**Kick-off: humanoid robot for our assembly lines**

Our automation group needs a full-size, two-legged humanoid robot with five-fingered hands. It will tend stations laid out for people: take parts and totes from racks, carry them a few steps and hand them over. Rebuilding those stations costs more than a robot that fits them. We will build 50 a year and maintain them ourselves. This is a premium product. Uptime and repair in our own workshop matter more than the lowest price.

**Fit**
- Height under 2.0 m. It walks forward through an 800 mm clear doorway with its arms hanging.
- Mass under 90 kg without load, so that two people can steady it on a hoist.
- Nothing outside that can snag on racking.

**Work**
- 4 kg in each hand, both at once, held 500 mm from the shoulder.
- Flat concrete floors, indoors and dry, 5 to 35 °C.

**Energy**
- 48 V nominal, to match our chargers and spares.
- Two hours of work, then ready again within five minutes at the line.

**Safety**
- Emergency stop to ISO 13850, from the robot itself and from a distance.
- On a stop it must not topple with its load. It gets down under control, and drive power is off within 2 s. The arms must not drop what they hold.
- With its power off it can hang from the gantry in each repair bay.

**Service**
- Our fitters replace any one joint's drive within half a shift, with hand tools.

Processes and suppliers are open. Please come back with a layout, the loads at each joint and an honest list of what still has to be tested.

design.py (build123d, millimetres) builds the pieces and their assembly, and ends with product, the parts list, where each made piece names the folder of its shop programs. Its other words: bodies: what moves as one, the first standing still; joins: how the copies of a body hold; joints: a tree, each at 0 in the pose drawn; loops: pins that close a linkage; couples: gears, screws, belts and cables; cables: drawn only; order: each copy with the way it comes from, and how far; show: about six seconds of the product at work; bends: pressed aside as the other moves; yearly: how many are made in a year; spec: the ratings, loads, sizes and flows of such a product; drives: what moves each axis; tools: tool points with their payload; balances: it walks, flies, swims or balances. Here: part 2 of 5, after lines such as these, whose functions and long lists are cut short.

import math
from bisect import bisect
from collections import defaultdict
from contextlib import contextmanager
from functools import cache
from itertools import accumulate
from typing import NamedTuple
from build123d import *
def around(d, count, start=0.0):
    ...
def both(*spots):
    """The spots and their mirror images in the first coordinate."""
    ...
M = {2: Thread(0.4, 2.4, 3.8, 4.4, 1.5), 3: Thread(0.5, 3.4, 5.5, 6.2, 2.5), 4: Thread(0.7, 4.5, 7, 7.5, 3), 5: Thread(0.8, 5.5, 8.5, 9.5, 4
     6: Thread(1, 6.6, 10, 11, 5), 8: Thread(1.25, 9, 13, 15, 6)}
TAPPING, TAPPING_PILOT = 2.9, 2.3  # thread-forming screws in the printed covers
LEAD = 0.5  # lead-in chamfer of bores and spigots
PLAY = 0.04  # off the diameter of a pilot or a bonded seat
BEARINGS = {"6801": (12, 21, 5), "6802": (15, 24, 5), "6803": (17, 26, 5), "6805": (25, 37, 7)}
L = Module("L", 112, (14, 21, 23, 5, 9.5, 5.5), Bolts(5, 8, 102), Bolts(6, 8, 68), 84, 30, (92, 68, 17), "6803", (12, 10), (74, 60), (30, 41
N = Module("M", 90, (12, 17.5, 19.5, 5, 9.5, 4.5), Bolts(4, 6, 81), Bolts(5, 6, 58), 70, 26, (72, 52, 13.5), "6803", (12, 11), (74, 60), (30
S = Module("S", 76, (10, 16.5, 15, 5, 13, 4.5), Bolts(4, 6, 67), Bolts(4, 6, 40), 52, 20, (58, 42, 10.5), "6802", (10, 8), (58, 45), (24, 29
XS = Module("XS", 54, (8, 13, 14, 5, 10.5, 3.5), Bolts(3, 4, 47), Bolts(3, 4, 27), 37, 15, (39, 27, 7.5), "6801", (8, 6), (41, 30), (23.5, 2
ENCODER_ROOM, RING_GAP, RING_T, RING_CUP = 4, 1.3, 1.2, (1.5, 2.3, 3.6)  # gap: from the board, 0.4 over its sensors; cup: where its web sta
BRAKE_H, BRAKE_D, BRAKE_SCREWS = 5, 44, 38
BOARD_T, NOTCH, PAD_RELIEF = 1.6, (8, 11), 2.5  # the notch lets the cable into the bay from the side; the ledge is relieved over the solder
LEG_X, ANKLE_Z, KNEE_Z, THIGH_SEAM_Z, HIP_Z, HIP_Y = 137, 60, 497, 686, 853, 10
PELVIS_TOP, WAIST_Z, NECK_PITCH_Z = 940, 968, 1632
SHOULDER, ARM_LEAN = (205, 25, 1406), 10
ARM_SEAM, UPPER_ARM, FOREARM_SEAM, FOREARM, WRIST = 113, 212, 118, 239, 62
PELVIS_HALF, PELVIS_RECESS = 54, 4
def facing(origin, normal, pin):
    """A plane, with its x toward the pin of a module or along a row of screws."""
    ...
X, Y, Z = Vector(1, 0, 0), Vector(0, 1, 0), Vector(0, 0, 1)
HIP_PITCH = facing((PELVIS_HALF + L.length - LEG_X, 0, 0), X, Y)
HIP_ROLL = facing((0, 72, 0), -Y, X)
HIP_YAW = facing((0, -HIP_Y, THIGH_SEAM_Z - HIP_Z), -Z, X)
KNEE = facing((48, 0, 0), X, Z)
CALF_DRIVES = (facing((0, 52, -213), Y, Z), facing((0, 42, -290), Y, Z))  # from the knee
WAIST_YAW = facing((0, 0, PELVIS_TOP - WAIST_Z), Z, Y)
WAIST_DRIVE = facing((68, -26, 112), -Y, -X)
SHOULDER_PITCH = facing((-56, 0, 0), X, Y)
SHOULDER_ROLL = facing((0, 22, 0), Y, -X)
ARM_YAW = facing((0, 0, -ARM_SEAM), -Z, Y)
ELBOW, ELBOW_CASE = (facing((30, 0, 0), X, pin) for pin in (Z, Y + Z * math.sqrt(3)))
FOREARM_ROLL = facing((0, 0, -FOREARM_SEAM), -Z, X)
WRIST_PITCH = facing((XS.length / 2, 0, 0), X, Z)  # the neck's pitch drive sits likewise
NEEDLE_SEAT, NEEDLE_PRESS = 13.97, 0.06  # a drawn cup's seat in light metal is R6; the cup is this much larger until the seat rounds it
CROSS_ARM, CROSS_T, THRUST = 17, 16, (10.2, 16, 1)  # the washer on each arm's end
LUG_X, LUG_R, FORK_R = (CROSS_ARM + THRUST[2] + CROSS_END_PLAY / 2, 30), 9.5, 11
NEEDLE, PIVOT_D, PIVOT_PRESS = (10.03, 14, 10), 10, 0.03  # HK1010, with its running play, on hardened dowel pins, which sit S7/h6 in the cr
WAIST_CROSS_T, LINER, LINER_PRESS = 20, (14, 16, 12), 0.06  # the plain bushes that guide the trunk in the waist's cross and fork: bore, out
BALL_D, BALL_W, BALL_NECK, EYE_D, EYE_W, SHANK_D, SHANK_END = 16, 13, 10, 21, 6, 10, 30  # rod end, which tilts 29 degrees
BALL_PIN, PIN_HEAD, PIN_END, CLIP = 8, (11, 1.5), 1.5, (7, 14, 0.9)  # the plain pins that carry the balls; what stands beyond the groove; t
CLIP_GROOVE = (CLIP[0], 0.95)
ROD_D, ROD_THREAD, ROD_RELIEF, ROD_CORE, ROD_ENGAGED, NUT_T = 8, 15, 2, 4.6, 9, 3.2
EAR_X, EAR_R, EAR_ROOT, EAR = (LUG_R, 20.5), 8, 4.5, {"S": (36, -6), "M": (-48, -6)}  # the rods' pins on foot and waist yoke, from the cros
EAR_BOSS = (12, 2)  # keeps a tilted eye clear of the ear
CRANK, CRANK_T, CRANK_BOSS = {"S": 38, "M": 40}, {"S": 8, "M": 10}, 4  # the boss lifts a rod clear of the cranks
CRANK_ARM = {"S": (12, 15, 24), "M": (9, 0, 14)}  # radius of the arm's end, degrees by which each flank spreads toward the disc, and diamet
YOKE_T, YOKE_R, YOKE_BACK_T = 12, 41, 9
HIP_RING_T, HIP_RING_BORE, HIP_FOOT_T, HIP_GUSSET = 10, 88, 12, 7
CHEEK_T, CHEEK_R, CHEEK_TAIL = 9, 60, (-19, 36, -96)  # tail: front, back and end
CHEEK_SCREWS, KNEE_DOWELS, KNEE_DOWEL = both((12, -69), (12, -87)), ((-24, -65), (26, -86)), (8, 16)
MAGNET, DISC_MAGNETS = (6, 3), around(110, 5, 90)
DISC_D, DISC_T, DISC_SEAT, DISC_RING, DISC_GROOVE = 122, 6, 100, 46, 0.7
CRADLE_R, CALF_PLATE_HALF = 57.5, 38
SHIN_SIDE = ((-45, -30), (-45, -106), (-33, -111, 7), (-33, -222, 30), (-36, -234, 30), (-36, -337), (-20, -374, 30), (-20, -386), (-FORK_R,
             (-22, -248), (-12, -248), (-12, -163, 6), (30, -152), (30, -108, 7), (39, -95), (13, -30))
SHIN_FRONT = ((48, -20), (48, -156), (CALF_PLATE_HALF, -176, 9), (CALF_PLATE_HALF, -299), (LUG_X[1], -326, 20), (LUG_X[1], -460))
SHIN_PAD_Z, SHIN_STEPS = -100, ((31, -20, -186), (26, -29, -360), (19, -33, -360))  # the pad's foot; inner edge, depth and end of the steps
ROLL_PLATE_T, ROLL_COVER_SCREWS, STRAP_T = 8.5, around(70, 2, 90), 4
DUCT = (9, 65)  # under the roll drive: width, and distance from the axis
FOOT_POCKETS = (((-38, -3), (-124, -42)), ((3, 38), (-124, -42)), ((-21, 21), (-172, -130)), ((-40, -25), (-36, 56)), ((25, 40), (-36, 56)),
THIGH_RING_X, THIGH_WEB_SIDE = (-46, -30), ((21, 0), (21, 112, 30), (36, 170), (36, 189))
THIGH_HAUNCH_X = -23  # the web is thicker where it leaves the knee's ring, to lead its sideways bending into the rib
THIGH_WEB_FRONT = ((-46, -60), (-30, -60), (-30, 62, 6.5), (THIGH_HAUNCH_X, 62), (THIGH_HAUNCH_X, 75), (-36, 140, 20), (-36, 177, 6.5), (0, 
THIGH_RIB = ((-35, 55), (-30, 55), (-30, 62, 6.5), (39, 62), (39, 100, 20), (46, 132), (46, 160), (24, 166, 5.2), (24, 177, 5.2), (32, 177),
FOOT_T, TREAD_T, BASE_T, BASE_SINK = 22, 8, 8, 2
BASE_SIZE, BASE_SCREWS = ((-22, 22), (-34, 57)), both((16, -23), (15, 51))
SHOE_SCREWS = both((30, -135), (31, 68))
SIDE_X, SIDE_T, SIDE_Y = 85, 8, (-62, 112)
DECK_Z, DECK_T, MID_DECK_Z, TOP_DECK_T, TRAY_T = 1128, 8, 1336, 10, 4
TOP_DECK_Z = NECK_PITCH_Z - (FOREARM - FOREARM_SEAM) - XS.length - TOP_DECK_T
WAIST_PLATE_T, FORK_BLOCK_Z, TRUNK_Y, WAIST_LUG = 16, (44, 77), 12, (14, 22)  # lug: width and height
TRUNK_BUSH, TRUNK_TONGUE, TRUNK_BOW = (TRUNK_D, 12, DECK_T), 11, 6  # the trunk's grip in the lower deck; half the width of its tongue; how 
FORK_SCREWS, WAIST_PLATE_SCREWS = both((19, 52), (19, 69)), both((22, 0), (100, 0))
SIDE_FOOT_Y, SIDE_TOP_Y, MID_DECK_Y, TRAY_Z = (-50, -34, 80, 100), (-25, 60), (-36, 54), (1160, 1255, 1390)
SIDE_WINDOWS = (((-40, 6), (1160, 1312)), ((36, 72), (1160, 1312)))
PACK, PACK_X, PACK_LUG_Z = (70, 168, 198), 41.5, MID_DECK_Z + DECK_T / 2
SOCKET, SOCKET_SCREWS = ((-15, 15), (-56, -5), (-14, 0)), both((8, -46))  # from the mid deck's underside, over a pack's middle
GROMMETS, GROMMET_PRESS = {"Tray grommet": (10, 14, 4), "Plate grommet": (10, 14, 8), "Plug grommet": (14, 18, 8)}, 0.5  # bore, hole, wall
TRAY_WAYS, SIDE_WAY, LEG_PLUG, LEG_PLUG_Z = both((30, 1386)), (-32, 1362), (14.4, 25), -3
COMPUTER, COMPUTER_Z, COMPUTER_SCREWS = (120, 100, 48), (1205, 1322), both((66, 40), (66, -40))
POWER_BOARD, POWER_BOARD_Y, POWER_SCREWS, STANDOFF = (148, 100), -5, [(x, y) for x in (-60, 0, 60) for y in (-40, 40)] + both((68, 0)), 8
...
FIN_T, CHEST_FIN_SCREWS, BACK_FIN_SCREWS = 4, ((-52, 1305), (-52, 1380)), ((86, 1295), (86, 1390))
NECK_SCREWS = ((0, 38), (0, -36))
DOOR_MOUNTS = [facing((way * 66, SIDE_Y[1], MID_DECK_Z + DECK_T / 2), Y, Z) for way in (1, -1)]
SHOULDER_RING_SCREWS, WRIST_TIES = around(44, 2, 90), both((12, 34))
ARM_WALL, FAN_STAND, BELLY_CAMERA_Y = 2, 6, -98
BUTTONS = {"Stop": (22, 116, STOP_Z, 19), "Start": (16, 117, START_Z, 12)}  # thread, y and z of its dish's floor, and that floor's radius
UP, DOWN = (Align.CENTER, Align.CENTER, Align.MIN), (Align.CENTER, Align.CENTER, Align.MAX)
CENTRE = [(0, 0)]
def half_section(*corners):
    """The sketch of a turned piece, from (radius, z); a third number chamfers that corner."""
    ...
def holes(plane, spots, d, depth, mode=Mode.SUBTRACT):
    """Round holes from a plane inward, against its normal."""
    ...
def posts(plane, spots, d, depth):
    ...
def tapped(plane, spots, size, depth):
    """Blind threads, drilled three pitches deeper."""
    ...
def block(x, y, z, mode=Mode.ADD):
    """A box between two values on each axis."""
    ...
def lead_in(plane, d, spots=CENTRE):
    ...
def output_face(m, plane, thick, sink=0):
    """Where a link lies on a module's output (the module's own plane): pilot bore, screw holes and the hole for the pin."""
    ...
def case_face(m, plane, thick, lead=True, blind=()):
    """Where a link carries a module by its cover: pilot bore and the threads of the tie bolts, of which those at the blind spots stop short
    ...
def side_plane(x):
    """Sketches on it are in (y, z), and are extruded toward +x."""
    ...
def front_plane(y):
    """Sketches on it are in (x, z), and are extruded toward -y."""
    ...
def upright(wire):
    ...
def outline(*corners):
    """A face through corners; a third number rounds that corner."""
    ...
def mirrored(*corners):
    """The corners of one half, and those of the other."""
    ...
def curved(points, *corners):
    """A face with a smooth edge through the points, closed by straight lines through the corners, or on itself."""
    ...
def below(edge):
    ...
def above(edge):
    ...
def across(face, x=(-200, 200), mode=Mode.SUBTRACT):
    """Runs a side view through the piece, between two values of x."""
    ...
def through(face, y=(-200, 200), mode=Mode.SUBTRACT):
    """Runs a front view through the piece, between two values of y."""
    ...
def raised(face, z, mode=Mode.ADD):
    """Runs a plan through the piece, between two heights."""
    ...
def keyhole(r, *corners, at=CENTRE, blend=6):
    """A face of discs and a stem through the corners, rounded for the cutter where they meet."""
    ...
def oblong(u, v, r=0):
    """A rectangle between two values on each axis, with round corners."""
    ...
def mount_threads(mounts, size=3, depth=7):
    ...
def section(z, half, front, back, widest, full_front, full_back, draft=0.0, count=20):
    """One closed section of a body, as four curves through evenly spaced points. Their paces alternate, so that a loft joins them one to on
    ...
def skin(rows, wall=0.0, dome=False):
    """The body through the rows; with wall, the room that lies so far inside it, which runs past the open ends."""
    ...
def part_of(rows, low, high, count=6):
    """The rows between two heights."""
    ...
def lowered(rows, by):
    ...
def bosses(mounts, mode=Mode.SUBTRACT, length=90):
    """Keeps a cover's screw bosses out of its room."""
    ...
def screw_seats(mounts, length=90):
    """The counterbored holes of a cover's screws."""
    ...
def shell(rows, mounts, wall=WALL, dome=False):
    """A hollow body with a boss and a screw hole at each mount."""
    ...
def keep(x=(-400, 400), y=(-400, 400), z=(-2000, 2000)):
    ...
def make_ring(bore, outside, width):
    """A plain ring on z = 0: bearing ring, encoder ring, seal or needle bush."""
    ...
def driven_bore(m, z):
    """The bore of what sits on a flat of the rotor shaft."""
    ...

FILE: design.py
def make_motor_encoder(m):
    """From its face. A cup carries it round the output's ring, so that both lie in one plane, each over a sensor of its own."""
    (_, inside, outside), (low, high, top), bore = (d / 2 for d in m.rings), RING_CUP, (BEARINGS[m.bearing][0] + PLAY) / 2
    with BuildPart() as ring:
        revolve(half_section((inside, 0), (outside, 0), (outside, high), (bore + 1.2, high), (bore + 1.2, top), (bore, top, 0.3), (bore, low), (inside, low)), Axis.Z)
    return ring.part


def make_output_encoder(m):
    return make_ring(m.tube[0] + PLAY, m.rings[0], RING_T)


def make_brake():
    r, bore = BRAKE_D / 2, BEARINGS[S.bearing][0] / 2 + 1.5
    with BuildPart() as brake:
        revolve(half_section((bore, 0), (r, 0), (r, -3), (16.5, -3), (16.5, -BRAKE_H), (bore, -BRAKE_H), (bore, -4.2), (15.5, -4.2), (15.5, -3), (bore, -3)), Axis.Z)
        holes(Plane.XY, around(BRAKE_SCREWS, 2, 90), M[2].clear, 3)
    return brake.part


def make_brake_disc():
    with BuildPart() as disc:
        Cylinder(15, 1, align=UP)
        driven_bore(S, (0, 1))
    return disc.part

# ---------------------------------------------------------------- Legs: frames


def make_hip_yoke():
    """From the hip's pitch drive round to the output of its roll drive"""
    x, back = HIP_PITCH.origin.X, HIP_ROLL.origin.Y
    with BuildPart() as yoke:
        across(keyhole(YOKE_R, (0, -YOKE_R), (back, -YOKE_R), (back, YOKE_R), (0, YOKE_R)), (x, x + YOKE_T), Mode.ADD)
        posts(front_plane(back - YOKE_BACK_T), CENTRE, 2 * YOKE_R + 3, YOKE_BACK_T)
        keep(z=(-YOKE_R, YOKE_R))
        output_face(L, HIP_PITCH, YOKE_T)
        output_face(L, HIP_ROLL, YOKE_BACK_T)
    return yoke.part


def make_hip_link():
    """Carries the roll drive behind the thigh and the yaw drive below the hip"""
    back, r = HIP_ROLL.origin.Y + 1, N.d / 2
    front, low = back - HIP_RING_T, HIP_YAW.origin.Z + N.length
    with BuildPart() as link:
        through(keyhole(L.d / 2, (-r, 0), (-r, low), (r, low), (r, 0), blend=9), (front, back), Mode.ADD)
        raised(keyhole(r, (-r, -HIP_Y), (r, -HIP_Y), (r, back), (-r, back), at=[(0, -HIP_Y)]), (low, low + HIP_FOOT_T))
        across(outline((front - 25, low), (back, low), (back, -46), (front, -46), (front, -52.5, 11), (front - HIP_GUSSET, -64), (front - HIP_GUSSET, low + HIP_FOOT_T, 11), (front - 25, low + HIP_FOOT_T)), (-r, r), Mode.ADD)
        holes(front_plane(front), CENTRE, HIP_RING_BORE, HIP_RING_T)
        holes(front_plane(front), L.case.spots, M[L.case.size].clear, HIP_RING_T)
        holes(front_plane(front - HIP_GUSSET), [(0, -DUCT[1])], 10, HIP_RING_T + HIP_GUSSET)  # cable way
        case_face(N, HIP_YAW, HIP_FOOT_T)
        mount_threads(HIP_COVER_MOUNTS)
    return link.part


def make_roll_plate():
    """Takes the tie bolts of the hip's roll drive"""
    with BuildPart() as plate:
        revolve(half_section((L.pilot / 2, 0, LEAD), (L.d / 2, 0, 0.3), (L.d / 2, -ROLL_PLATE_T, 0.3), (L.pilot / 2, -ROLL_PLATE_T)), Axis.Z)
        holes(Plane.XY, L.case.spots, L.case.size, ROLL_PLATE_T)
        holes(Plane.XY, ROLL_COVER_SCREWS, 3, ROLL_PLATE_T)
    return plate.part


def column(top, reach, disc, ring, case, ring_x, web_side, web_front, rib, rib_half):
    """A link from a twist drive's output down to the ring that carries the next drive by its cover. disc: radius and thickness."""
    r, t = disc
    web_x, tongue = min(x for x, z, *_ in web_front if z == reach), web_side[-1][0]
    with BuildPart() as web:
        across(keyhole(ring[1], *mirrored(*web_side)), (ring_x[0], 0), Mode.ADD)
        through(outline(*web_front), mode=Mode.INTERSECT)
    with BuildPart() as link:
        add(web.part)
        raised(keyhole(r, (web_x, -tongue), (0, -tongue), (0, tongue), (web_x, tongue), blend=4.5), (reach - t, reach))
        through(outline(*rib), (-rib_half, rib_half), Mode.ADD)
        output_face(top, facing((0, 0, reach), -Z, X), t)
        holes(Plane.XY.offset(reach), CENTRE, top.pilot - 3, t + 14)  # cable way
        case_face(ring[0], case, ring_x[1] - ring_x[0], lead=False)
    return link.part


def make_thigh_frame():
    """From the hip's yaw drive to the knee's, with the seat of the knee's second bearing"""
    reach = THIGH_SEAM_Z - KNEE_Z
    _, outside, width = BEARINGS["6805"]
    with BuildPart() as frame:
        add(column(N, reach, (36, 12), (L, L.d / 2), KNEE, THIGH_RING_X, THIGH_WEB_SIDE, THIGH_WEB_FRONT, THIGH_RIB, 6))
        face = facing((THIGH_RING_X[0], 0, 0), -X, Z)
        holes(face, CENTRE, outside + PLAY, width)
        lead_in(face, outside + PLAY)
        mount_threads(THIGH_MOUNTS)
        for mount in THIGH_BACK_MOUNTS + COLLAR_MOUNTS:
            holes(mount, CENTRE, 3, 12)
    return frame.part


def cheek(way):
    """The plate on either side of the knee, on z = 0 with its tail toward -y; the robot's back lies toward way in x."""
    front, back, low = CHEEK_TAIL
    roots = [around(2 * CHEEK_R, 1, angle)[0] for angle in (-14.5, 205)]
    with BuildPart() as plate:
        raised(keyhole(CHEEK_R, *((way * u, *rest) for u, *rest in (*roots, (front, low, 6), (back, low, 6)))), (0, CHEEK_T))
        face = Plane.XY.offset(CHEEK_T)
        holes(face, CENTRE, DISC_SEAT, 1)
        holes(face, CHEEK_SCREWS, M[6].clear, CHEEK_T)
        holes(face, CHEEK_SCREWS, M[6].sink, 5)
        holes(face, DISC_MAGNETS, MAGNET[0] + 0.1, MAGNET[1])
    return plate.part


@cache
def make_knee_arm():
    """The driven side of the knee's fork. Two dowels pass its torque on to the shin."""
    with BuildPart() as arm:
        add(cheek(1))
        output_face(L, facing((0, 0, 0), Z, Y), CHEEK_T, 4)
        holes(Plane.XY.offset(CHEEK_T), KNEE_DOWELS, KNEE_DOWEL[0], CHEEK_T)
        raised(oblong((-4, 4), (-43, 0), 3.9), (0, CHEEK_T), Mode.SUBTRACT)  # cable way
        raised(oblong((-4, 4), (-83, 0), 3.9), (0, 7.5), Mode.SUBTRACT)
    return arm.part


@cache
def make_knee_cheek():
    """The idle side of the knee's fork, with the stub for its bearing."""
    bore, _, width = BEARINGS["6805"]
    gap, r = KNEE.origin.X + THIGH_RING_X[0], (bore - PLAY) / 2
    with BuildPart() as plate:
        add(cheek(-1))
        revolve(half_section((0, 0), (r + 1.5, 0), (r + 1.5, -gap), (r, -gap), (r, -gap - width, LEAD), (0, -gap - width)), Axis.Z)
        holes(Plane.XY.offset(CHEEK_T), CENTRE, 16, CHEEK_T + gap + width)
        holes(Plane.XY.offset(CHEEK_T), CENTRE, 86, 4)
    return plate.part


def make_knee_disc():
    r, seat = DISC_D / 2, (DISC_SEAT - 0.1) / 2
    with BuildPart() as disc:
        revolve(half_section((0, DISC_T), (DISC_RING - DISC_GROOVE, DISC_T), (DISC_RING, DISC_T - DISC_GROOVE), (DISC_RING + DISC_GROOVE, DISC_T), (r, DISC_T, 2), (r, 0), (seat, 0), (seat, -1, 0.3), (seat - 5, -1), (seat - 5, DISC_T - 2), (0, DISC_T - 2)), Axis.Z)
        holes(Plane.XY.offset(MAGNET[1]), DISC_MAGNETS, MAGNET[0] + 0.1, MAGNET[1])
    return disc.part


def needle_seats(centre, way):
    """Seats of the two needle bushes in which a cross turns, each with a shoulder that also backs a thrust washer."""
    for out in (way, -way):
        mouth = facing(centre + out * LUG_X[1], out, Z)
        holes(mouth, CENTRE, NEEDLE_SEAT, NEEDLE[2] + LEAD)
        holes(mouth, CENTRE, PIVOT_D + 1, LUG_X[1] - LUG_X[0])
        lead_in(mouth, NEEDLE_SEAT)


def make_shin_frame():
    """The knee's block, the plate for the two ankle drives and the ankle's fork, from the knee's axis."""
    half, ankle = KNEE.origin.X, ANKLE_Z - KNEE_Z
    with BuildPart() as frame:
        across(keyhole(FORK_R, *SHIN_SIDE, at=[(0, ankle)]), (-half, half), Mode.ADD)
        through(outline(*mirrored(*SHIN_FRONT)), mode=Mode.INTERSECT)
        for way in (1, -1):  # the block is stepped back in front, to a tapering pad
            for x, y, z in SHIN_STEPS:
                through(oblong((way * x, way * 60), (z, SHIN_PAD_Z), 5.2), (-50, y))
            through(outline((way * 46, -20), (way * 28, -112), (way * 60, -112), (way * 60, -20)), (-50, -34))
        holes(side_plane(half), CENTRE, 2 * CRADLE_R, 2 * half)
        across(oblong((-50, 40), (-40, 0)), mode=Mode.SUBTRACT)
        through(oblong((-34, 34), (-146, -68), 7), (-17, 50))
        through(oblong((-LUG_X[0], LUG_X[0]), (ankle - 30, ankle + 44), 7))
        through(oblong((-23, 23), (ankle + 10, -348), 7), (-40, 2))
        needle_seats(Z * ankle, X)
        case_face(S, CALF_DRIVES[0], 22, blind=sorted(S.case.spots)[:2])
        case_face(S, CALF_DRIVES[1], 22, blind=[(u, v) for u, v in S.case.spots if abs(u) > 1])  # the plate bends most above and below this drive's pilot, where its front stays whole
        for way in (1, -1):
            side = facing((way * half, 0, 0), way * X, way * Y)
            holes(side, CHEEK_SCREWS, 6, 14)
            holes(side, [(way * y, z) for y, z in KNEE_DOWELS], KNEE_DOWEL[0], 14)
            across(oblong((-4, 4), (-96, -62), 3.9), (way * 34, way * half))  # cable way
        through(oblong((-6, 6), (-146, -116), 5.9), (-40, -10))  # cable way
        for drive, floor in zip(CALF_DRIVES, (-22, -31)):
            through(oblong((-6.5, 6.5), (drive.origin.Z, -130), 5.2), (-40, floor))
        mount_threads(SHIN_MOUNTS)
    return frame.part


def make_crank(m):
    """On a drive's output, with the bore for a ball's pin"""
    t, boss, r, reach = CRANK_T[m.name], CRANK_BOSS, (m.out.circle + M[m.out.size].sink) / 2 + 1, CRANK[m.name]
    (half, spread, boss_d), top, spot = CRANK_ARM[m.name], Plane.XY.offset(t + boss), [(reach, 0)]
    (u, v), = around(2 * half, 1, 90 - spread)
    root = v + (reach + u) * math.tan(math.radians(spread))
    with BuildPart() as crank:
        raised(keyhole(r, (0, -root), (reach + u, -v), (reach + u, v), (0, root)), (0, t))
        posts(Plane.XY.offset(t), spot, 2 * half, t)
        posts(top, spot, boss_d, boss)
        output_face(m, Plane.XY, t, m.out.size)
        holes(top, spot, BALL_PIN, t + boss)
        holes(Plane.XY.offset(PIN_HEAD[1]), spot, PIN_HEAD[0] + 0.5, PIN_HEAD[1])
    return crank.part


def pin_end(ball):
    """The corners of a pin's end, from the outer face of its ball on: the clip's groove and a lead-in."""
    r, far = (BALL_PIN - PLAY / 2) / 2, ball + CLIP_GROOVE[1]
    return [(r, ball), (CLIP[0] / 2, ball), (CLIP[0] / 2, far), (r, far), (r, far + PIN_END, 0.3), (0, far + PIN_END)]

def make_crank_pin(m):
    """Goes through a crank from behind, so that no thread takes the rod's bending"""
    (d, t), end = PIN_HEAD, pin_end(CRANK_T[m.name] + CRANK_BOSS + BALL_W)
    with BuildPart() as pin:
        revolve(half_section((0, 0), (d / 2, 0, 0.3), (d / 2, t), (end[0][0], t), *end), Axis.Z)
    return pin.part


def make_ear_pin():
    """Goes through both ears and carries a ball on each end"""
    end = pin_end(EAR_X[1] + BALL_W)
    with BuildPart() as pin:
        revolve(half_section(*end, *((r, -z, *broken) for r, z, *broken in reversed(end))), Axis.Z)
    return pin.part


def make_rod(length):
    """Between two rod ends whose balls lie length apart; lock nuts hold the length as set"""
    half, r = length / 2 - SHANK_END + ROD_ENGAGED - ROD_THREAD, ROD_D / 2
    end = [(r, half), (3, half), (3, half + ROD_THREAD, 0.7), (0, half + ROD_THREAD)]
    with BuildPart() as rod:
        revolve(half_section(*end, *((x, -z, *broken) for x, z, *broken in reversed(end))), Axis.Z)
        with BuildSketch(Plane.XZ):  # the threads run out in reliefs of full radius
            with Locations([(ROD_CORE / 2 + r, way * (half + ROD_RELIEF / 2)) for way in (1, -1)]):
                SlotOverall(ROD_D, ROD_RELIEF)
        revolve(axis=Axis.Z, mode=Mode.SUBTRACT)
    return rod.part


def make_cross():
    arm, half = CROSS_ARM, CROSS_T / 2
    with BuildPart() as cross:
        raised(outline(*mirrored((half, -arm), (half, -half, 3.5), (arm, -half), (arm, half), (half, half, 3.5), (half, arm))), (-half, half))
        for way in (X, Y):
            holes(facing(way * arm, way, Z), CENTRE, PIVOT_D - PIVOT_PRESS, 2 * arm)
    return cross.part


def make_waist_cross():
    """A ring, so that the trunk runs through the point where the waist's three axes meet. Its liner lies on a shoulder and covers the pins' tips"""
    arm, half, (_, seat, length) = CROSS_ARM, WAIST_CROSS_T / 2, LINER
    with BuildPart() as cross:
        raised(oblong((-arm, arm), (-arm, arm), 6), (-half, half))
        for way, d, depth in ((Z, seat, half + length / 2), (-Z, seat - 1, half)):
            holes(mouth := facing(way * half, way, X), CENTRE, d, depth)
            lead_in(mouth, d)
        for way in (X, Y):
            holes(facing(way * arm, way, Z), CENTRE, PIVOT_D - PIVOT_PRESS, 2 * arm)
    return cross.part


def roll_lugs(floor, ear):
    """The two lugs in which a cross rolls, and the two ears for the rods' pin."""
    (y, z), way = ear, math.copysign(1, ear[0])
    near, far = y - way * EAR_R, y + way * EAR_R
    toe, half, corner = near - way * (EAR_ROOT + 0.5), EAR_X[1] - EAR_BOSS[1], LUG_R * math.tan(math.pi / 8)
    for side in (1, -1):
        through(outline(*mirrored((LUG_R, floor), (LUG_R, corner), (corner, LUG_R, 6))), [side * v for v in LUG_X], Mode.ADD)
    across(keyhole(EAR_R, (toe, floor), (toe, floor - 1), (far, floor - 1), (far, z), (near, z), (near, floor, EAR_ROOT), at=[ear]), (-half, half), Mode.ADD)
    posts(side_plane(EAR_X[1]), [ear], EAR_BOSS[0], 2 * EAR_X[1])
    through(oblong((-EAR_X[0], EAR_X[0]), (floor, 20), EAR_ROOT), (way * LUG_X[1], far))
    needle_seats(Vector(), Y)
    holes(side_plane(EAR_X[1]), [ear], BALL_PIN, 2 * EAR_X[1])


def make_ankle_base():
    low = TREAD_T + FOOT_T - BASE_SINK - ANKLE_Z
    with BuildPart() as base:
        raised(oblong(*BASE_SIZE, 4.5), (low, low + BASE_T))
        roll_lugs(low + BASE_T, EAR["S"])
        holes(Plane.XY.offset(low + BASE_T), BASE_SCREWS, M[5].clear, BASE_T)
    return base.part


def sole():
    return curved(mirrored(*SOLE))


def make_foot_plate():
    top = Plane.XY.offset(FOOT_T)
    with BuildPart() as plate:
        raised(sole(), (0, FOOT_T))
        raised(oblong(*((a - 0.05, b + 0.05) for a, b in BASE_SIZE), 4.5), (FOOT_T - BASE_SINK, FOOT_T), Mode.SUBTRACT)
        for x, y in FOOT_POCKETS:
            raised(oblong(x, y, 7), (4, FOOT_T), Mode.SUBTRACT)
        holes(top, BASE_SCREWS, 5, FOOT_T)
        holes(top, SHOE_SCREWS, M[3].clear, FOOT_T)
        holes(Plane.XY.offset(FOOT_T - 4), SHOE_SCREWS, M[3].sink, FOOT_T)
    return plate.part


def tread(y):
    with BuildPart() as pad:
        raised(sole(), (0, TREAD_T))
        keep(y=y)
        holes(Plane.XY.offset(TREAD_T), SHOE_SCREWS, 9, TREAD_T)
    return pad.part


def make_tread():
    return tread((-200, INSTEP[0]))


def make_heel():
    return tread((INSTEP[1], 100))


def make_shin_strap():
    """Joins the halves of the shin's cover"""
    spots = [(mount.origin.Y - SHIN_SPLIT, 0) for mount in STRAP_MOUNTS[:2]]
    with BuildPart() as strap:
        raised(oblong((-17, 17), (-6, 6), 3), (0, STRAP_T))
        holes(Plane.XY.offset(STRAP_T), spots, 3, STRAP_T)
    return strap.part


# ---------------------------------------------------------------- Pelvis and torso: frames


def pelvis_side(grow=0.0):
    r, top = L.d / 2 + grow, PELVIS_TOP - HIP_Z
    return keyhole(r, (-r, 0), (r, 0), (r, top), (-r, top))


def make_pelvis():
    """From the hips' axis: a pitch drive on each side, the waist's yaw drive sunk into the top, a bay for the plugs behind."""
    top, r = PELVIS_TOP - HIP_Z, L.d / 2
    half, low, high, deep = PELVIS_BAY
    with BuildPart() as pelvis:
        across(pelvis_side(), (-PELVIS_HALF, PELVIS_HALF), Mode.ADD)
        holes(Plane.XY.offset(top), CENTRE, N.d + 1, N.length)
        through(oblong((-half, half), (low, high), 9), (r - deep, r))
        floor = facing((0, 0, top - N.length), Z, Y)
        holes(floor, CENTRE, N.pilot, 12)
        tapped(floor, N.case.spots, N.case.size, 8.5)
        for way in (1, -1):
            side = facing((way * PELVIS_HALF, 0, 0), way * X, Z)
            holes(side, CENTRE, L.pilot, PELVIS_RECESS)
            holes(side, [(LEG_PLUG_Z, 0)], GROMMETS["Plug grommet"][1], PELVIS_HALF - half + 6)  # way for the leg's plug
            lead_in(side, L.pilot)
            holes(side, L.case.spots, L.case.size, 9.3)
            holes(side, L.case.spots, 4.2, 10.8)
        tapped(front_plane(-r), PELVIS_PLATE_SCREWS, 3, 7)
        tapped(facing((0, r, 0), Y, -X), PELVIS_LID_SCREWS, 3, 7)
    return pelvis.part


def make_pelvis_plate():
    top = PELVIS_TOP - HIP_Z
    with BuildPart() as plate:
        raised(oblong((-PELVIS_HALF - 2, PELVIS_HALF + 2), (-6, top), 1), (0, 3.5))
        raised(oblong((-41, 41), (-6, top)), (0, 6))
        holes(Plane.XY.offset(3.5), PELVIS_PLATE_SCREWS, M[3].clear, 3.5)
        holes(Plane.XY.offset(3.5), PELVIS_PLATE_SCREWS, M[3].sink, 1.5)
    return plate.part


def make_waist_yoke():
    low, t = WAIST_YAW.origin.Z, 9
    nose, half = EAR["M"][0] - EAR_R, EAR_X[1] - EAR_BOSS[1]
    with BuildPart() as yoke:
        raised(keyhole(36, (-half, 0), (-half, nose), (half, nose), (half, 0)), (low, low + t))
        output_face(N, WAIST_YAW, t, 5)
        roll_lugs(low + t, EAR["M"])
    return yoke.part


def make_waist_fork():
    """The torso's half of the waist joint, from the cross"""
    low, high = FORK_BLOCK_Z
    back = WAIST_DRIVE.origin.Y + N.length
    with BuildPart() as fork:
        across(keyhole(FORK_R, (-FORK_R, 0), (FORK_R, 0), (FORK_R + 5, low, 9), (back, low), (back, high), (-14, high), (-14, low)), (-LUG_X[1], LUG_X[1]), Mode.ADD)
        through(oblong((-LUG_X[0], LUG_X[0]), (-30, low), 7))
        needle_seats(Vector(), X)
        holes(Plane.XY.offset(high), [(0, TRUNK_Y)], LINER[1], high - low)  # seat of the trunk's two liners
        lead_in(Plane.XY.offset(high), LINER[1], [(0, TRUNK_Y)])
        tapped(facing((0, back, 0), Y, -X), FORK_SCREWS, 8, 16)
        mount_threads(UNDERSIDE_MOUNTS[:2])
    return fork.part


def make_waist_plate():
    """Carries the waist's two drives, from the cross"""
    x, y, z = WAIST_DRIVE.origin
    front, top, r = y + N.length, DECK_Z - WAIST_Z, N.d / 2
    with BuildPart() as plate:
        through(keyhole(r, *mirrored((30, FORK_BLOCK_Z[0] - 4, 4), (30, z), (x + r, z), (x + r, top)), at=both((x, z)), blend=7), (front, front + WAIST_PLATE_T), Mode.ADD)
        for way in (1, -1):
            case_face(N, facing((way * x, y, z), -Y, -X), WAIST_PLATE_T)
        holes(front_plane(front), FORK_SCREWS, M[8].clear, WAIST_PLATE_T)
        through(oblong((-14, 14), (88, 138), 7))
        tapped(Plane.XY.offset(top), [(u, front + WAIST_PLATE_T / 2) for u, _ in WAIST_PLATE_SCREWS], 6, 12)
        mount_threads(UNDERSIDE_MOUNTS[2:])
        feet = [(u, v - HIP_Y) for u, v in deck_screws()[1][4:]]
        for u, v in feet[2:]:  # lugs under the side plates' rear feet, which take the torso's pitching moment
            block((u - WAIST_LUG[0] / 2, u + WAIST_LUG[0] / 2), (front + WAIST_PLATE_T, v + 6), (top - WAIST_LUG[1], top))
        holes(Plane.XY.offset(top), feet, M[5].clear, WAIST_LUG[1])
    return plate.part


def deck_screws():
    """Of the lower deck: down into the waist plate, up into the side plates, down into the belly band."""
    y = HIP_Y + WAIST_DRIVE.origin.Y + N.length + WAIST_PLATE_T / 2
    return [(x, y) for x, _ in WAIST_PLATE_SCREWS], both(*((SIDE_X - SIDE_T / 2, v) for v in SIDE_FOOT_Y)), both(*((102, v) for v in BAND_SCREWS))


def make_lower_deck():
    top = Plane.XY.offset(DECK_T)
    waist, sides, band = deck_screws()
    with BuildPart() as deck:
        raised(outline(*mirrored((SIDE_X, -66, 3), (113, -54, 6), (113, 100, 6), (SIDE_X, SIDE_Y[1], 3))), (0, DECK_T))
        raised(outline(*mirrored((62, -40, 9), (62, 40, 9), (TRUNK_TONGUE, 40, 9), (TRUNK_TONGUE, HIP_Y + TRUNK_Y - TRUNK_TONGUE, 9))), (0, DECK_T), Mode.SUBTRACT)
        holes(top, [(0, HIP_Y + TRUNK_Y)], TRUNK_BUSH[1], DECK_T)
        holes(top, waist, M[6].clear, DECK_T)
        holes(top, waist, M[6].sink, 4)
        holes(top, sides, M[5].clear, DECK_T)
        holes(top, band, M[3].clear, DECK_T)
    return deck.part


def make_side_plate():
    """Carries a shoulder's pitch drive; the same on both sides. It lies flat, with y and z as x and y"""
    front, back = SIDE_Y
    low, face, (y, z), r = DECK_Z + DECK_T, Plane.XY.offset(SIDE_T), LIFT_EYE, LIFT_EYE_R
    with BuildPart() as plate:
        raised(keyhole(r, (front, low), (back, low), (back, z - r, 6.5), (y, z - r), (y, z + r), (-38, TOP_DECK_Z), (front, 1405, 20), at=[LIFT_EYE]), (0, SIDE_T))
        holes(face, [LIFT_EYE], LIFT_EYE_D, SIDE_T)
        for y, z in SIDE_WINDOWS:
            raised(oblong(y, z, 9), (0, SIDE_T), Mode.SUBTRACT)
        case_face(S, Plane((*SHOULDER[1:], SIDE_T + S.length)), SIDE_T, lead=False)
        holes(face, [(mount.origin.Y, mount.origin.Z) for mount in FLANK_MOUNTS] + [*CHEST_FIN_SCREWS, *BACK_FIN_SCREWS], 3, SIDE_T)
        holes(face, [(y, MID_DECK_Z + DECK_T / 2) for y in MID_DECK_Y], M[4].clear, SIDE_T)
        holes(face, [SIDE_WAY], GROMMETS["Plate grommet"][1], SIDE_T)  # cable way
        tapped(facing((0, low, SIDE_T / 2), -Y, X), [(y, 0) for y in SIDE_FOOT_Y], 5, 12)
        tapped(facing((0, TOP_DECK_Z, SIDE_T / 2), Y, X), [(y, 0) for y in SIDE_TOP_Y], 5, 12)
        tapped(facing((front, 0, SIDE_T / 2), -X, Y), [(z, 0) for z in TRAY_Z], 4, 9)
    return plate.part


def ear_screws(at, size):
    return [(at[0] + way * (size / 2 + 5), at[1]) for way in (1, -1)]


def make_mid_deck():
    """Over the packs: carries the power board and the units behind it"""
    half, top = SIDE_X - SIDE_T, Plane.XY.offset(DECK_T)
    with BuildPart() as deck:
        raised(oblong((-half, half), (SIDE_Y[0] + 4, SIDE_Y[1])), (0, DECK_T))
        raised(oblong((-54, 54), (-34, 28), 9), (0, DECK_T), Mode.SUBTRACT)
        holes(top, [(x, y + POWER_BOARD_Y) for x, y in POWER_SCREWS] + [spot for size, at in DECK_UNITS.values() for spot in ear_screws(at, size[0])], 3, DECK_T)
        holes(top, both(*((PACK_X + x, y) for x, y in SOCKET_SCREWS)), M[3].clear, DECK_T)
        for way in (1, -1):
            tapped(facing((way * half, 0, DECK_T / 2), way * X, Y), [(y, 0) for y in MID_DECK_Y], 4, 9)
        tapped(facing((0, SIDE_Y[1], DECK_T / 2), Y, X), both((PACK_X, 0)), 4, 9)
        tapped(facing((0, SIDE_Y[1], DECK_T / 2), Y, X), both((DOOR_MOUNTS[0].origin.X, 0)), 3, 7)
    return deck.part


def make_top_deck():
    """Ties the shoulders together and carries the neck"""
    top = Plane.XY.offset(TOP_DECK_T)
    with BuildPart() as deck:
        raised(oblong((-SIDE_X - 2, SIDE_X + 2), (-43, 66), 8), (0, TOP_DECK_T))
        case_face(XS, top.offset(XS.length), TOP_DECK_T)
        holes(top, both(*((SIDE_X - SIDE_T / 2, y) for y in SIDE_TOP_Y)), M[5].clear, TOP_DECK_T)
        holes(top, NECK_SCREWS, 3, TOP_DECK_T)
        for way in (1, -1):
            raised(oblong((way * 36, way * 66), (-25, 48), 7), (0, TOP_DECK_T), Mode.SUBTRACT)
    return deck.part


def make_computer_tray():
    """Closes the front of the frame. It lies flat, with x and z as x and y"""
    top = Plane.XY.offset(TRAY_T)
    with BuildPart() as tray:
        raised(oblong((-SIDE_X, SIDE_X), (DECK_Z + DECK_T + 4, TRAY_Z[-1] + 12), 4), (0, TRAY_T))
        for z in COMPUTER_Z:
            raised(oblong((-48, 48), (z - 34, z + 34), 8), (0, TRAY_T), Mode.SUBTRACT)
            holes(top, [(x, z + v) for x, v in COMPUTER_SCREWS], 4, TRAY_T)
        holes(top, both(*((SIDE_X - SIDE_T / 2, z) for z in TRAY_Z)), M[4].clear, TRAY_T)
        holes(top, TRAY_WAYS, GROMMETS["Tray grommet"][1], TRAY_T)  # cable ways
    return tray.part


def make_power_board():
    length, width = POWER_BOARD
    with BuildPart() as board:
        raised(oblong((-length / 2, length / 2), (-width / 2, width / 2), 3), (0, BOARD_T))
        holes(Plane.XY.offset(BOARD_T), POWER_SCREWS, 3.2, BOARD_T)
        holes(Plane.XY.offset(BOARD_T), FUSE_PEGS, FUSE_PEG_D, BOARD_T)
        for name, (d, dx, dy) in POWER_LEADS.items():
            holes(Plane((*PLUGS[name], BOARD_T)), [(dx, dy), (-dx, -dy)], d, BOARD_T)
    return board.part


def make_head_frame():
    """From the neck's pitch drive up to the plate for the camera and the head's shell"""
    x, (xs, ys, zs), r = WRIST_PITCH.origin.X, HEAD_PLATE, HEAD_PLATE[1][1]
    with BuildPart() as frame:
        across(keyhole(r, (-r, 0), (r, 0), (r, zs[1]), (-r - 18, zs[1]), (-r - 18, zs[0]), (-r, zs[0], 7)), (x, x + WRIST_T), Mode.ADD)
        block(xs, ys, zs)
        raised(oblong((-16, 16), (-50, 8), 7), zs, Mode.SUBTRACT)
        output_face(XS, WRIST_PITCH, WRIST_T, WRIST_T - WRIST_GRIP)
        holes(Plane.XY.offset(zs[1]), CAMERA_SCREWS, 3, zs[1] - zs[0])
        mount_threads(EAR_MOUNTS)
    return frame.part


# ---------------------------------------------------------------- Arms: frames


def make_shoulder_yoke():
    """From the shoulder's pitch drive to the cover of its roll drive."""
    x, back, r, t = SHOULDER_PITCH.origin.X, SHOULDER_ROLL.origin.Y - S.length, 27, ARM_T + 1
    with BuildPart() as yoke:
        across(keyhole(r, (0, -r), (0, r), (back - ARM_T, r), (back - ARM_T, -r)), (x, x + t), Mode.ADD)
        through(keyhole(S.d / 2 + 0.5, (x, -r), (0, -r), (0, r), (x, r)), (back - ARM_T, back), Mode.ADD)
        output_face(S, SHOULDER_PITCH, t, t - S.out.size)
        case_face(S, SHOULDER_ROLL, ARM_T, lead=False)
        holes(front_plane(back - ARM_T), SHOULDER_RING_SCREWS, 3, ARM_T)
        through(oblong((x + 3.2, 0), (-3.5, 3.5), 3.4), (back - ARM_T, back + 12))  # cable way
        through(oblong((x + 18, 0), (-6.5, 6.5), 3.4), (back - ARM_T, back))  # room for its plug
        holes(front_plane(back), [(x + 6.7, 0)], 6.5, -back)
    return yoke.part


def make_shoulder_link():
    """From the roll drive's output to the cover of the upper arm's twist drive"""
    y, low, t, half = SHOULDER_ROLL.origin.Y, S.length - ARM_SEAM, ARM_T + 2, 21
    with BuildPart() as link:
        through(keyhole(27, (-half, 0), (-half, low + 9), (half, low + 9), (half, 0)), (y, y + t), Mode.ADD)
        posts(Plane.XY.offset(low + 9), CENTRE, S.d + 1, 9)
        keep(y=(-34, y + t + 1.5))
        output_face(S, facing(SHOULDER_ROLL.origin, Y, Z), t, t - ARM_T)
        case_face(S, ARM_YAW, 9)
        raised(oblong((-3.5, 3.5), (0, y + t + 6), 3.4), (low, low + 14), Mode.SUBTRACT)  # cable way
        mount_threads(ARM_MOUNTS)
        for mount in DRUM_MOUNTS:
            holes(mount, CENTRE, 3, t)
    return link.part


def make_upper_arm_link():
    """From the upper arm's twist drive to the elbow's, from the elbow's axis."""
    with BuildPart() as link:
        add(column(S, UPPER_ARM - ARM_SEAM, (28, ARM_T), (S, ELBOW_R), ELBOW_CASE, ELBOW_RING_X, ELBOW_WEB_SIDE, ELBOW_WEB_FRONT, ELBOW_RIB, 4))
        mount_threads(ELBOW_MOUNTS)
    return link.part


def make_elbow_link():
    """From the elbow's output to the cover of the forearm's twist drive."""
    x, low, half = ELBOW.origin.X, XS.length - FOREARM_SEAM, 14
    with BuildPart() as link:
        across(keyhole(ELBOW_R, (-half, 0), (-half, -107, 5), (half, -107, 5), (half, 0)), (x, x + ARM_T), Mode.ADD)
        raised(keyhole(XS.d / 2 + 1, (0, -half), (x, -half), (x, half), (0, half), blend=6.5), (low, low + 7))
        output_face(S, ELBOW, ARM_T)
        case_face(XS, FOREARM_ROLL, 7, lead=False)
        across(oblong((-GROOVE[0] / 2, GROOVE[0] / 2), (-52, 0), 2.7), (x + ARM_T - GROOVE[1], x + ARM_T))  # cable way
        across(oblong((-GROOVE[0] / 2, GROOVE[0] / 2), (-54, -33), 2.7), (x, x + ARM_T))
        holes(ELBOW.offset(ARM_T), ELBOW_CAP_SCREWS, 3, ARM_T)
        for mount in FOREARM_MOUNTS:
            holes(mount, CENTRE, 3, ARM_T)
    return link.part


def make_elbow_cap():
    r, t = ELBOW_R, ELBOW_CAP_T
    with BuildPart() as cap:
        revolve(half_section((0, t), (r, t, 3.5), (r, 0), (25, 0), (25, t - 1.5), (0, t - 1.5)), Axis.Z)
        holes(Plane.XY.offset(t), ELBOW_CAP_SCREWS, M[3].clear, t)
        holes(Plane.XY.offset(t), ELBOW_CAP_SCREWS, M[3].sink, t - SEAT)
    return cap.part


def make_forearm_link():
    """From a twist drive to a pitch drive, from the latter's axis: in each forearm and, upside down, in the neck"""
    with BuildPart() as link:
        add(column(XS, FOREARM - FOREARM_SEAM, (20, 7), (XS, XS.d / 2 + 0.5), WRIST_PITCH, WRIST_RING_X, WRIST_WEB_SIDE, WRIST_WEB_FRONT, WRIST_RIB, 3.5))
        mount_threads(WRIST_MOUNTS)
    return link.part


def make_wrist_yoke():
    """From the wrist's pitch drive under its barrel, with the fork for the hand."""
    x, r, top, half = WRIST_PITCH.origin.X, WRIST_R, WRIST_YOKE_LOW + WRIST_T, 13
    wide, deep, mouth = WRIST_GROOVE
    with BuildPart() as yoke:
        across(keyhole(r, (-r, 0), (-r, top - WRIST_T), (r, top - WRIST_T), (r, 0)), (x, x + WRIST_T), Mode.ADD)
        raised(outline((x, -r), (x, r), (-24, r, 10), (-24, -r, 10)), (top - WRIST_T, top))
        for way in (1, -1):
            through(keyhole(half, (-half, -WRIST), (half, -WRIST), (half, top - 1), (-half, top - 1), at=[(0, -WRIST)]), [way * y for y in WRIST_FORK_Y], Mode.ADD)
        output_face(XS, WRIST_PITCH, WRIST_T, WRIST_T - WRIST_GRIP)
        holes(front_plane(-r), [(u, v - WRIST) for u, v in HORN_SCREWS], M[3].clear, 2 * r)
        groove = mirrored((wide / 2, 0), (wide / 2, WRIST_YOKE_LOW, mouth), (r, WRIST_YOKE_LOW), (r, -WRIST))
        across(outline(*groove), (x + WRIST_T - deep, x + WRIST_T))  # cable way; it flares both ways, as one yoke serves both wrists
    return yoke.part

# ---------------------------------------------------------------- Legs: covers


def make_thigh_cover():
    """The tall shield round the hip, from the hip's centre."""
    rows = tuple((z - HIP_Z, half, front - HIP_Y, back - HIP_Y, widest - HIP_Y, *full) for z, half, front, back, widest, *full in part_of(THIGH, THIGH_SEAM_Z + 0.6, THIGH[-1][0]))
    y, z, side = HIP_DISC_AT[0] - HIP_Y, HIP_DISC_AT[1] - HIP_Z, max(row[1] for row in THIGH)
    top = THIGH_TOP - HIP_Z
    with BuildPart() as cover:
        add(shell(rows, HIP_COVER_MOUNTS))
        through(above([(x, v - HIP_Z) for x, v in mirrored(*THIGH_CREST)]))
        block((-80, 80), (-58, 120), (top - 2, 100), Mode.SUBTRACT)
        across(keyhole(66, (-66, -20), (66, -20), (66, 100), (-66, 100), at=[(0, -20)]), (-90, -20))
        through(keyhole(60.5, (-60.5, 0), (60.5, 0), (60.5, 100), (-60.5, 100)), (45, 120))
        through(oblong((-DUCT[0], DUCT[0]), (-DUCT[1] - DUCT[0], 0), 5), (45, 120))
        holes(side_plane(side + 1), [(y, z)], HIP_DISC - 14, 16)
        holes(side_plane(side + 1), L.out.spots, M[L.out.size].sink, 16)  # for the yoke's screws and their driver
        holes(side_plane(side + 5), [(y, z)], HIP_DISC, 5 + 1.2)
    return cover.part


def make_hip_disc():
    """Closes the opening through which the hip's yoke is screwed on."""
    r, plug = (HIP_DISC - GAP) / 2, (HIP_DISC - 14 - GAP) / 2
    with BuildPart() as disc:
        revolve(half_section((0, 2.2), (r, 2.2, 0.8), (r, 0), (plug, 0), (plug, -8, LEAD), (plug - 2, -8), (plug - 2, 0), (0, 0)), Axis.Z)
    return disc.part


def make_roll_cover():
    """The drum behind the thigh, from the back of the roll plate, with a duct for the cable."""
    r, deep, (wide, far) = L.d / 2 + 1, L.length + ROLL_PLATE_T - 14, DUCT
    with BuildPart() as cover:
        posts(Plane.XY.offset(SEAT + 3), CENTRE, 2 * (r + WALL), deep + SEAT + 3)
        fillet(cover.edges().sort_by(Axis.Z)[-1], 7)
        raised(oblong((0, far + wide / 2 + 2), (-wide / 2 - 2, wide / 2 + 2), 5), (-deep, -ROLL_PLATE_T))
        raised(oblong((0, far + wide / 2), (-wide / 2, wide / 2), 3), (-deep, -ROLL_PLATE_T - 2), Mode.SUBTRACT)
        holes(Plane.XY, CENTRE, 2 * r, deep)
        holes(Plane.XY.offset(SEAT), CENTRE, 56, SEAT)
        screw_seats([Plane((*spot, 0)) for spot in ROLL_COVER_SCREWS])
    return cover.part


@cache
def lower_thigh():
    return shell(lowered(part_of(THIGH, COLLAR_Z - 2, THIGH_SEAM_Z - 0.6), KNEE_Z), THIGH_MOUNTS + THIGH_BACK_MOUNTS)


def make_thigh_front():
    low = COLLAR_Z - KNEE_Z
    with BuildPart() as cover:
        add(lower_thigh())
        keep(y=(-200, THIGH_SPLIT))
        across(outline((-100, low), (-45, low), (20, low + 11), (20, 0), (-100, 0)))
        block((-25, 25), (0, 20), (0, 200), Mode.SUBTRACT)
    return cover.part


def make_thigh_back():
    with BuildPart() as cover:
        add(lower_thigh())
        keep(y=(THIGH_BACK_MOUNTS[0].origin.Y, 200), z=(KNEE_PIT_Z - KNEE_Z, 400))
        for way in (1, -1):
            block((way * 25, way * 90), (0, THIGH_SPLIT + 0.1), (0, 200), Mode.SUBTRACT)
    return cover.part


def make_knee_collar():
    """The black guard between the thigh's cover and the knee's drum."""
    low, y = COLLAR_Z - KNEE_Z - GAP, COLLAR_MOUNTS[0].origin.Y
    with BuildPart() as collar:
        add(skin(lowered(part_of(THIGH, THIGH[0][0], COLLAR_Z + 12), KNEE_Z)))
        across(outline((-100, low), (-45, low), (20, low + 11), (20, 200), (-100, 200)))
        block((-22, 22), (y - 8, y), (low - 2, low + 17))
        keep(y=(-200, y))
        holes(side_plane(60), CENTRE, 2 * CRADLE_R, 120)
        block((-60, -29.5), (-30, 0), (0, 100), Mode.SUBTRACT)
        block((-60, THIGH_HAUNCH_X + 0.5), (-THIGH_WEB_SIDE[0][0] - 3, 0), (0, 100), Mode.SUBTRACT)
        block((-29, -19), (-56, -33), (0, low + 5), Mode.SUBTRACT)  # cable way
        block((-60, 60), (-100, 0), (0, 20), Mode.SUBTRACT)
        screw_seats(COLLAR_MOUNTS, 10)
    return collar.part


@cache
def shin_shell():
    """From the knee's axis. The calf is flat where the thigh lands on it."""
    rows, slope = lowered(SHIN, KNEE_Z), math.tan(math.radians(CALF_FLAT))
    flat = lambda inset: outline((80 * slope - inset, -80), (260 * slope - inset, -260), (200, -260), (200, -80))
    mounts = SHIN_MOUNTS + STRAP_MOUNTS + SHIN_TAB_MOUNTS
    with BuildPart() as room:
        add(skin(rows, WALL))
        across(flat(WALL + 0.2))
        bosses(mounts)
    with BuildPart() as cover:
        add(skin(rows))
        across(flat(0))
        add(room.part, mode=Mode.SUBTRACT)
        screw_seats(mounts)
        across(above([(y, z - KNEE_Z) for y, z in SHIN_TOP]))
        across(below([(y, z - KNEE_Z) for y, z in SHIN_ARCH]))
        across(oblong((CHEEK_TAIL[0] - 3, CHEEK_TAIL[1] + 3), (CHEEK_TAIL[2] - 0.5, 0), 6))
    return cover.part


def make_shin_front():
    with BuildPart() as cover:
        add(shin_shell())
        keep(y=(-200, SHIN_SPLIT))
        for mount in SHIN_TAB_MOUNTS:
            x, y, z = mount.origin
            way = math.copysign(1, x)
            block((x - way * 8, x), (SHIN_SPLIT - 10, y + 5), (z - 5, z + 5))
            block((x - way, x + way * 3.5), (SHIN_SPLIT - 10, SHIN_SPLIT - 1), (z - 5, z + 5))
            holes(mount, CENTRE, TAPPING_PILOT, 8)
    return cover.part


def make_shin_back():
    with BuildPart() as cover:
        add(shin_shell())
        keep(y=(SHIN_SPLIT + 0.1, 200))
        eye = CALF_DRIVES[1].offset(CRANK_T["S"] + CRANK_BOSS + BALL_W)
        holes(eye, CENTRE, 2 * CRANK["S"] + EYE_D + 2.6, BALL_W)  # the wall is relieved where the lower rod's eye passes
    return cover.part


def make_shoe():
    rows, floor = lowered(SHOE, SHOE[0][0]), Plane.XY.rotated((180, 0, 0))
    with BuildPart() as room:
        add(skin(rows, WALL))
        for x, y in SHOE_SCREWS:
            block((x - math.copysign(5, x), 2 * x), (y - 5, y + 5), (-2, 11), Mode.SUBTRACT)
    with BuildPart() as shoe:
        add(skin(rows))
        add(room.part, mode=Mode.SUBTRACT)
        across(above([(y, z - SHOE[0][0]) for y, z in SHOE_EDGE]))
        holes(side_plane(60), [(0, ANKLE_Z - SHOE[0][0])], NEEDLE[1] + 2 * GAP, 120)
        holes(floor, [(x, -y) for x, y in SHOE_SCREWS], TAPPING_PILOT, 9.5)
    return shoe.part


# ---------------------------------------------------------------- Torso and head: covers, most of them drawn from the floor under the robot


def make_pelvis_lid():
    """Closes the bay for the plugs"""
    r = L.d / 2
    with BuildPart() as lid:
        across(pelvis_side(SEAT + 1.8), (-PELVIS_HALF, PELVIS_HALF), Mode.ADD)
        across(pelvis_side())
        keep(y=(0, 100), z=(PELVIS_BAY[1] - 6, 42))
        screw_seats([facing((x, r, z), Y, Z) for x, z in PELVIS_LID_SCREWS])
    return lid.part


@cache
def underside():
    rows = tuple((z - WAIST_Z, half, front - HIP_Y, back - HIP_Y, widest - HIP_Y, *full) for z, half, front, back, widest, *full in UNDERSIDE)
    return shell(rows, UNDERSIDE_MOUNTS)


def make_underside_front():
    with BuildPart() as cover:
        add(underside())
        keep(y=(-200, -10))
    return cover.part


def make_underside_back():
    with BuildPart() as cover:
        add(underside())
        keep(y=(-9.7, 200))
    return cover.part


def stadium(length, width, at):
    with BuildSketch() as slot:
        with Locations(at):
            SlotOverall(length, width)
    return slot.face()


@cache
def belly_band():
    length, width = BEZEL
    with BuildPart() as room:
        add(skin(BELLY, WALL))
        for y in BAND_SCREWS:
            for way in (1, -1):
                block((way * 96, way * 170), (y - 6, y + 6), (DECK_Z - 10, DECK_Z + 5), Mode.SUBTRACT)
        for way in (1, -1):
            holes(facing((way * 160, *tuple(TRIM_MOUNT.origin)[1:]), way * X, Z), CENTRE, BOSS_D, 160 - TRIM_MOUNT.origin.X + 9)
        through(stadium(length - 4, width - 4, (0, BEZEL_Z)), (-140, BELLY_CAMERA_Y))
    with BuildPart() as band:
        add(skin(BELLY))
        through(stadium(length, width, (0, BEZEL_Z)), (BEZEL_Y, BELLY_CAMERA_Y - 1), Mode.ADD)
        add(room.part, mode=Mode.SUBTRACT)
        across(below(BAND_EDGE))
        keep(z=(0, DECK_Z))
        holes(Plane.XY.offset(DECK_Z), deck_screws()[2], TAPPING_PILOT, 10)
    return band.part


def make_belly_front():
    """The black band with the camera's bezel."""
    length, width = BEZEL
    with BuildPart() as band:
        add(belly_band())
        keep(y=(-200, BAND_SPLIT))
        with BuildSketch(front_plane(BEZEL_Y - 1)):
            add(stadium(length - 14, width - 12, (0, BEZEL_Z)))
        with BuildSketch(front_plane(BEZEL_Y + 7)):
            add(stadium(length - 28, width - 22, (0, BEZEL_Z)))
        loft(mode=Mode.SUBTRACT)
        holes(front_plane(BEZEL_Y), both((LENS_X, BEZEL_Z)), LENS_D + 0.6, 30)
        holes(facing((0, BELLY_CAMERA_Y, 0), Y, -X), both((CAMERA[0] / 2 + 5, BEZEL_Z)), TAPPING_PILOT, 8)
        for way in (1, -1):
            holes(facing((way * 160, *tuple(TRIM_MOUNT.origin)[1:]), way * X, Z), CENTRE, TAPPING_PILOT, 40)
    return band.part


def make_belly_back():
    with BuildPart() as band:
        add(belly_band())
        keep(y=(BAND_SPLIT + 0.1, 200))
    return band.part


@cache
def make_side_trim():
    with BuildPart() as trim:
        add(skin(BELLY, -TRIM_T))
        through(curved(TRIM_FRONT, (TRIM_FRONT[-1][0], TRIM_FRONT[0][1])), mode=Mode.INTERSECT)
        across(curved(TRIM_REAR, (150, TRIM_REAR[-1][1]), (150, TRIM_REAR[0][1])))
        across(below(BAND_EDGE))
        add(skin(BELLY, -0.1), mode=Mode.SUBTRACT)
        holes(TRIM_MOUNT.offset(20), CENTRE, M[3].clear, 30)
    return trim.part


def arch(grow):
    """What is scooped out of the chest for the belly's panel."""
    (_, middle), (x, side) = ARCH_FLOOR
    edge = lambda more: curved(mirrored(*((u * (1 + more / ARCH[0][0]), ARCH[0][1] + (v - ARCH[0][1]) * (1 + more / 215)) for u, v in ARCH)), (0, ARCH[0][1] - 20))
    with BuildPart() as scoop:
        loft([front_plane(-160) * edge(grow + 30), front_plane(-100) * edge(grow - 18)])
        with BuildSketch(Plane.XY.offset(1000)):
            with BuildLine():
                ThreePointArc((-x * 1.3, middle + (side - middle) * 1.72 + grow), (0, middle + grow), (x * 1.3, middle + (side - middle) * 1.72 + grow))
                Polyline((x * 1.3, middle + (side - middle) * 1.72 + grow), (x * 1.3, 0), (-x * 1.3, 0), (-x * 1.3, middle + (side - middle) * 1.72 + grow))
            make_face()
        extrude(amount=400, dir=Z, mode=Mode.SUBTRACT)
    return scoop.part


def neckline(grow=0.0):
    half, front, back, *rest = NECKLINE
    return upright(section(0, half + grow, front - grow, back + grow, *rest))


def button_seats(grow):
    """The dishes in which the buttons sit."""
    return [Solid.make_cone(r + grow / 2, r + 15 + grow / 2, 20, facing((0, y - grow, z), Y, Z)) for _, y, z, r in BUTTONS.values()]


@cache
def torso_body(wall=0.0):
    """The torso's outer shape, or the room that lies wall inside it."""
    with BuildPart() as body:
        add(skin(TORSO, wall, bool(wall)))
        add(arch(wall * 1.08), mode=Mode.SUBTRACT)
        add(button_seats(wall), mode=Mode.SUBTRACT)
        y, z = TORSO_SPLIT[-1][0], TORSO_TOP - wall
        across(outline((y, z), (y + 60, z - 3), (y + 60, z + 20), (y - 60, z + 20), (y - 60, z - 3)))  # draft on the shoulders
    return body.part


def torso_half(way, reach=400):
    """The side view of what lies before the split (-1) or behind it (1)."""
    edge = [(y + 0.05 * way, z) for y, z in TORSO_SPLIT]
    return outline(*edge, (way * reach, edge[-1][1]), (way * reach, edge[0][1]))


def side_openings(way):
    """The flank's opening and the vents under it."""
    with BuildPart() as openings:
        across(curved(FLANK), (way * 100, way * 250), Mode.ADD)
        with BuildSketch(side_plane(way * 100)):
            with Locations(VENTS):
                SlotOverall(*VENT, rotation=90)
        extrude(amount=way * 150)
    return openings.part


def door_outline(grow=0.0):
    return oblong((-DOOR[0] / 2 - grow, DOOR[0] / 2 + grow), (DOOR_Z - DOOR[1] / 2 - grow, DOOR_Z + DOOR[1] / 2 + grow), 3 + grow)


def face_openings(way):
    """The microphones' holes in front; behind, those for the packs, the buttons, the lifting eyes and the air"""
    with BuildPart() as openings:
        with BuildSketch(front_plane(way * 90)):
            if way < 0:
                with Locations(MICROPHONES):
                    Circle(1.25)
            else:
                add(door_outline())
                for d, _, z, _ in BUTTONS.values():
                    with Locations((0, z)):
                        Circle((d + GAP) / 2)
                with Locations(both((SIDE_X - SIDE_T / 2, LIFT_EYE[1]))):
                    RectangleRounded(SIDE_T + 2, 2 * LIFT_EYE_R + 2, 2)
                with Locations(both(*((52, 1368 + 11 * k) for k in range(6)))):
                    SlotOverall(36, 5)
        extrude(amount=-way * 80)
    return openings.part


def neck_opening():
    return Solid.extrude(Pos(0, 0, 1400) * neckline(WALL), Z * 200)


def torso_shell(way):
    with BuildPart() as cover:
        add(torso_body())
        add(torso_body(WALL), mode=Mode.SUBTRACT)
        across(torso_half(way), mode=Mode.INTERSECT)
        across(below(HEM))
        add([neck_opening(), face_openings(way), side_openings(1), side_openings(-1)], mode=Mode.SUBTRACT)
    return cover.part


def make_chest():
    return torso_shell(-1)


def make_back_shell():
    return torso_shell(1)


def neckline_rim(way):
    """In two halves, so that chest and back come off with the head on."""
    with BuildPart() as rim:
        raised(neckline(WALL - 0.1), (1400, 1530))
        raised(neckline(), (1400, 1530), Mode.SUBTRACT)
        across(below(NECKLINE_RIM))
        add(torso_body(), mode=Mode.INTERSECT)
        across(torso_half(way), mode=Mode.INTERSECT)
    return rim.part


def make_neckline_front():
    return neckline_rim(-1)


def make_neckline_back():
    return neckline_rim(1)


def shell_bracket(spots, way):
    """Bonded into a torso shell, and screwed to a side plate"""
    (y, low), (_, high) = spots
    z = (low - 8, high + 8)
    with BuildPart() as bracket:
        block((SIDE_X - 14, SIDE_X + 10), (way * 100, way * 170), z)
        add(skin(TORSO, WALL + 2.6, True), mode=Mode.SUBTRACT)
        block((SIDE_X, SIDE_X + FIN_T), (y - 7 * way, way * 170), z)
        add(skin(TORSO, WALL + 0.1, True), mode=Mode.INTERSECT)
        holes(side_plane(SIDE_X + FIN_T), spots, M[3].clear, FIN_T)
    return bracket.part


@cache
def make_chest_bracket():
    with BuildPart() as bracket:
        add(shell_bracket(CHEST_FIN_SCREWS, -1))
        posts(FLANK_TAB_MOUNT, CENTRE, BOSS_D, FLANK_TAB_MOUNT.origin.X - SIDE_X - 1)
        holes(FLANK_TAB_MOUNT, CENTRE, TAPPING_PILOT, 10)
    return bracket.part


@cache
def make_back_bracket():
    return shell_bracket(BACK_FIN_SCREWS, 1)


def make_battery_door():
    with BuildPart() as door:
        add(shell(part_of(TORSO, DOOR_Z - DOOR[1] / 2 - 10, DOOR_Z + DOOR[1] / 2 + 10), DOOR_MOUNTS))
        through(door_outline(-GAP), (100, 200), Mode.INTERSECT)
    return door.part
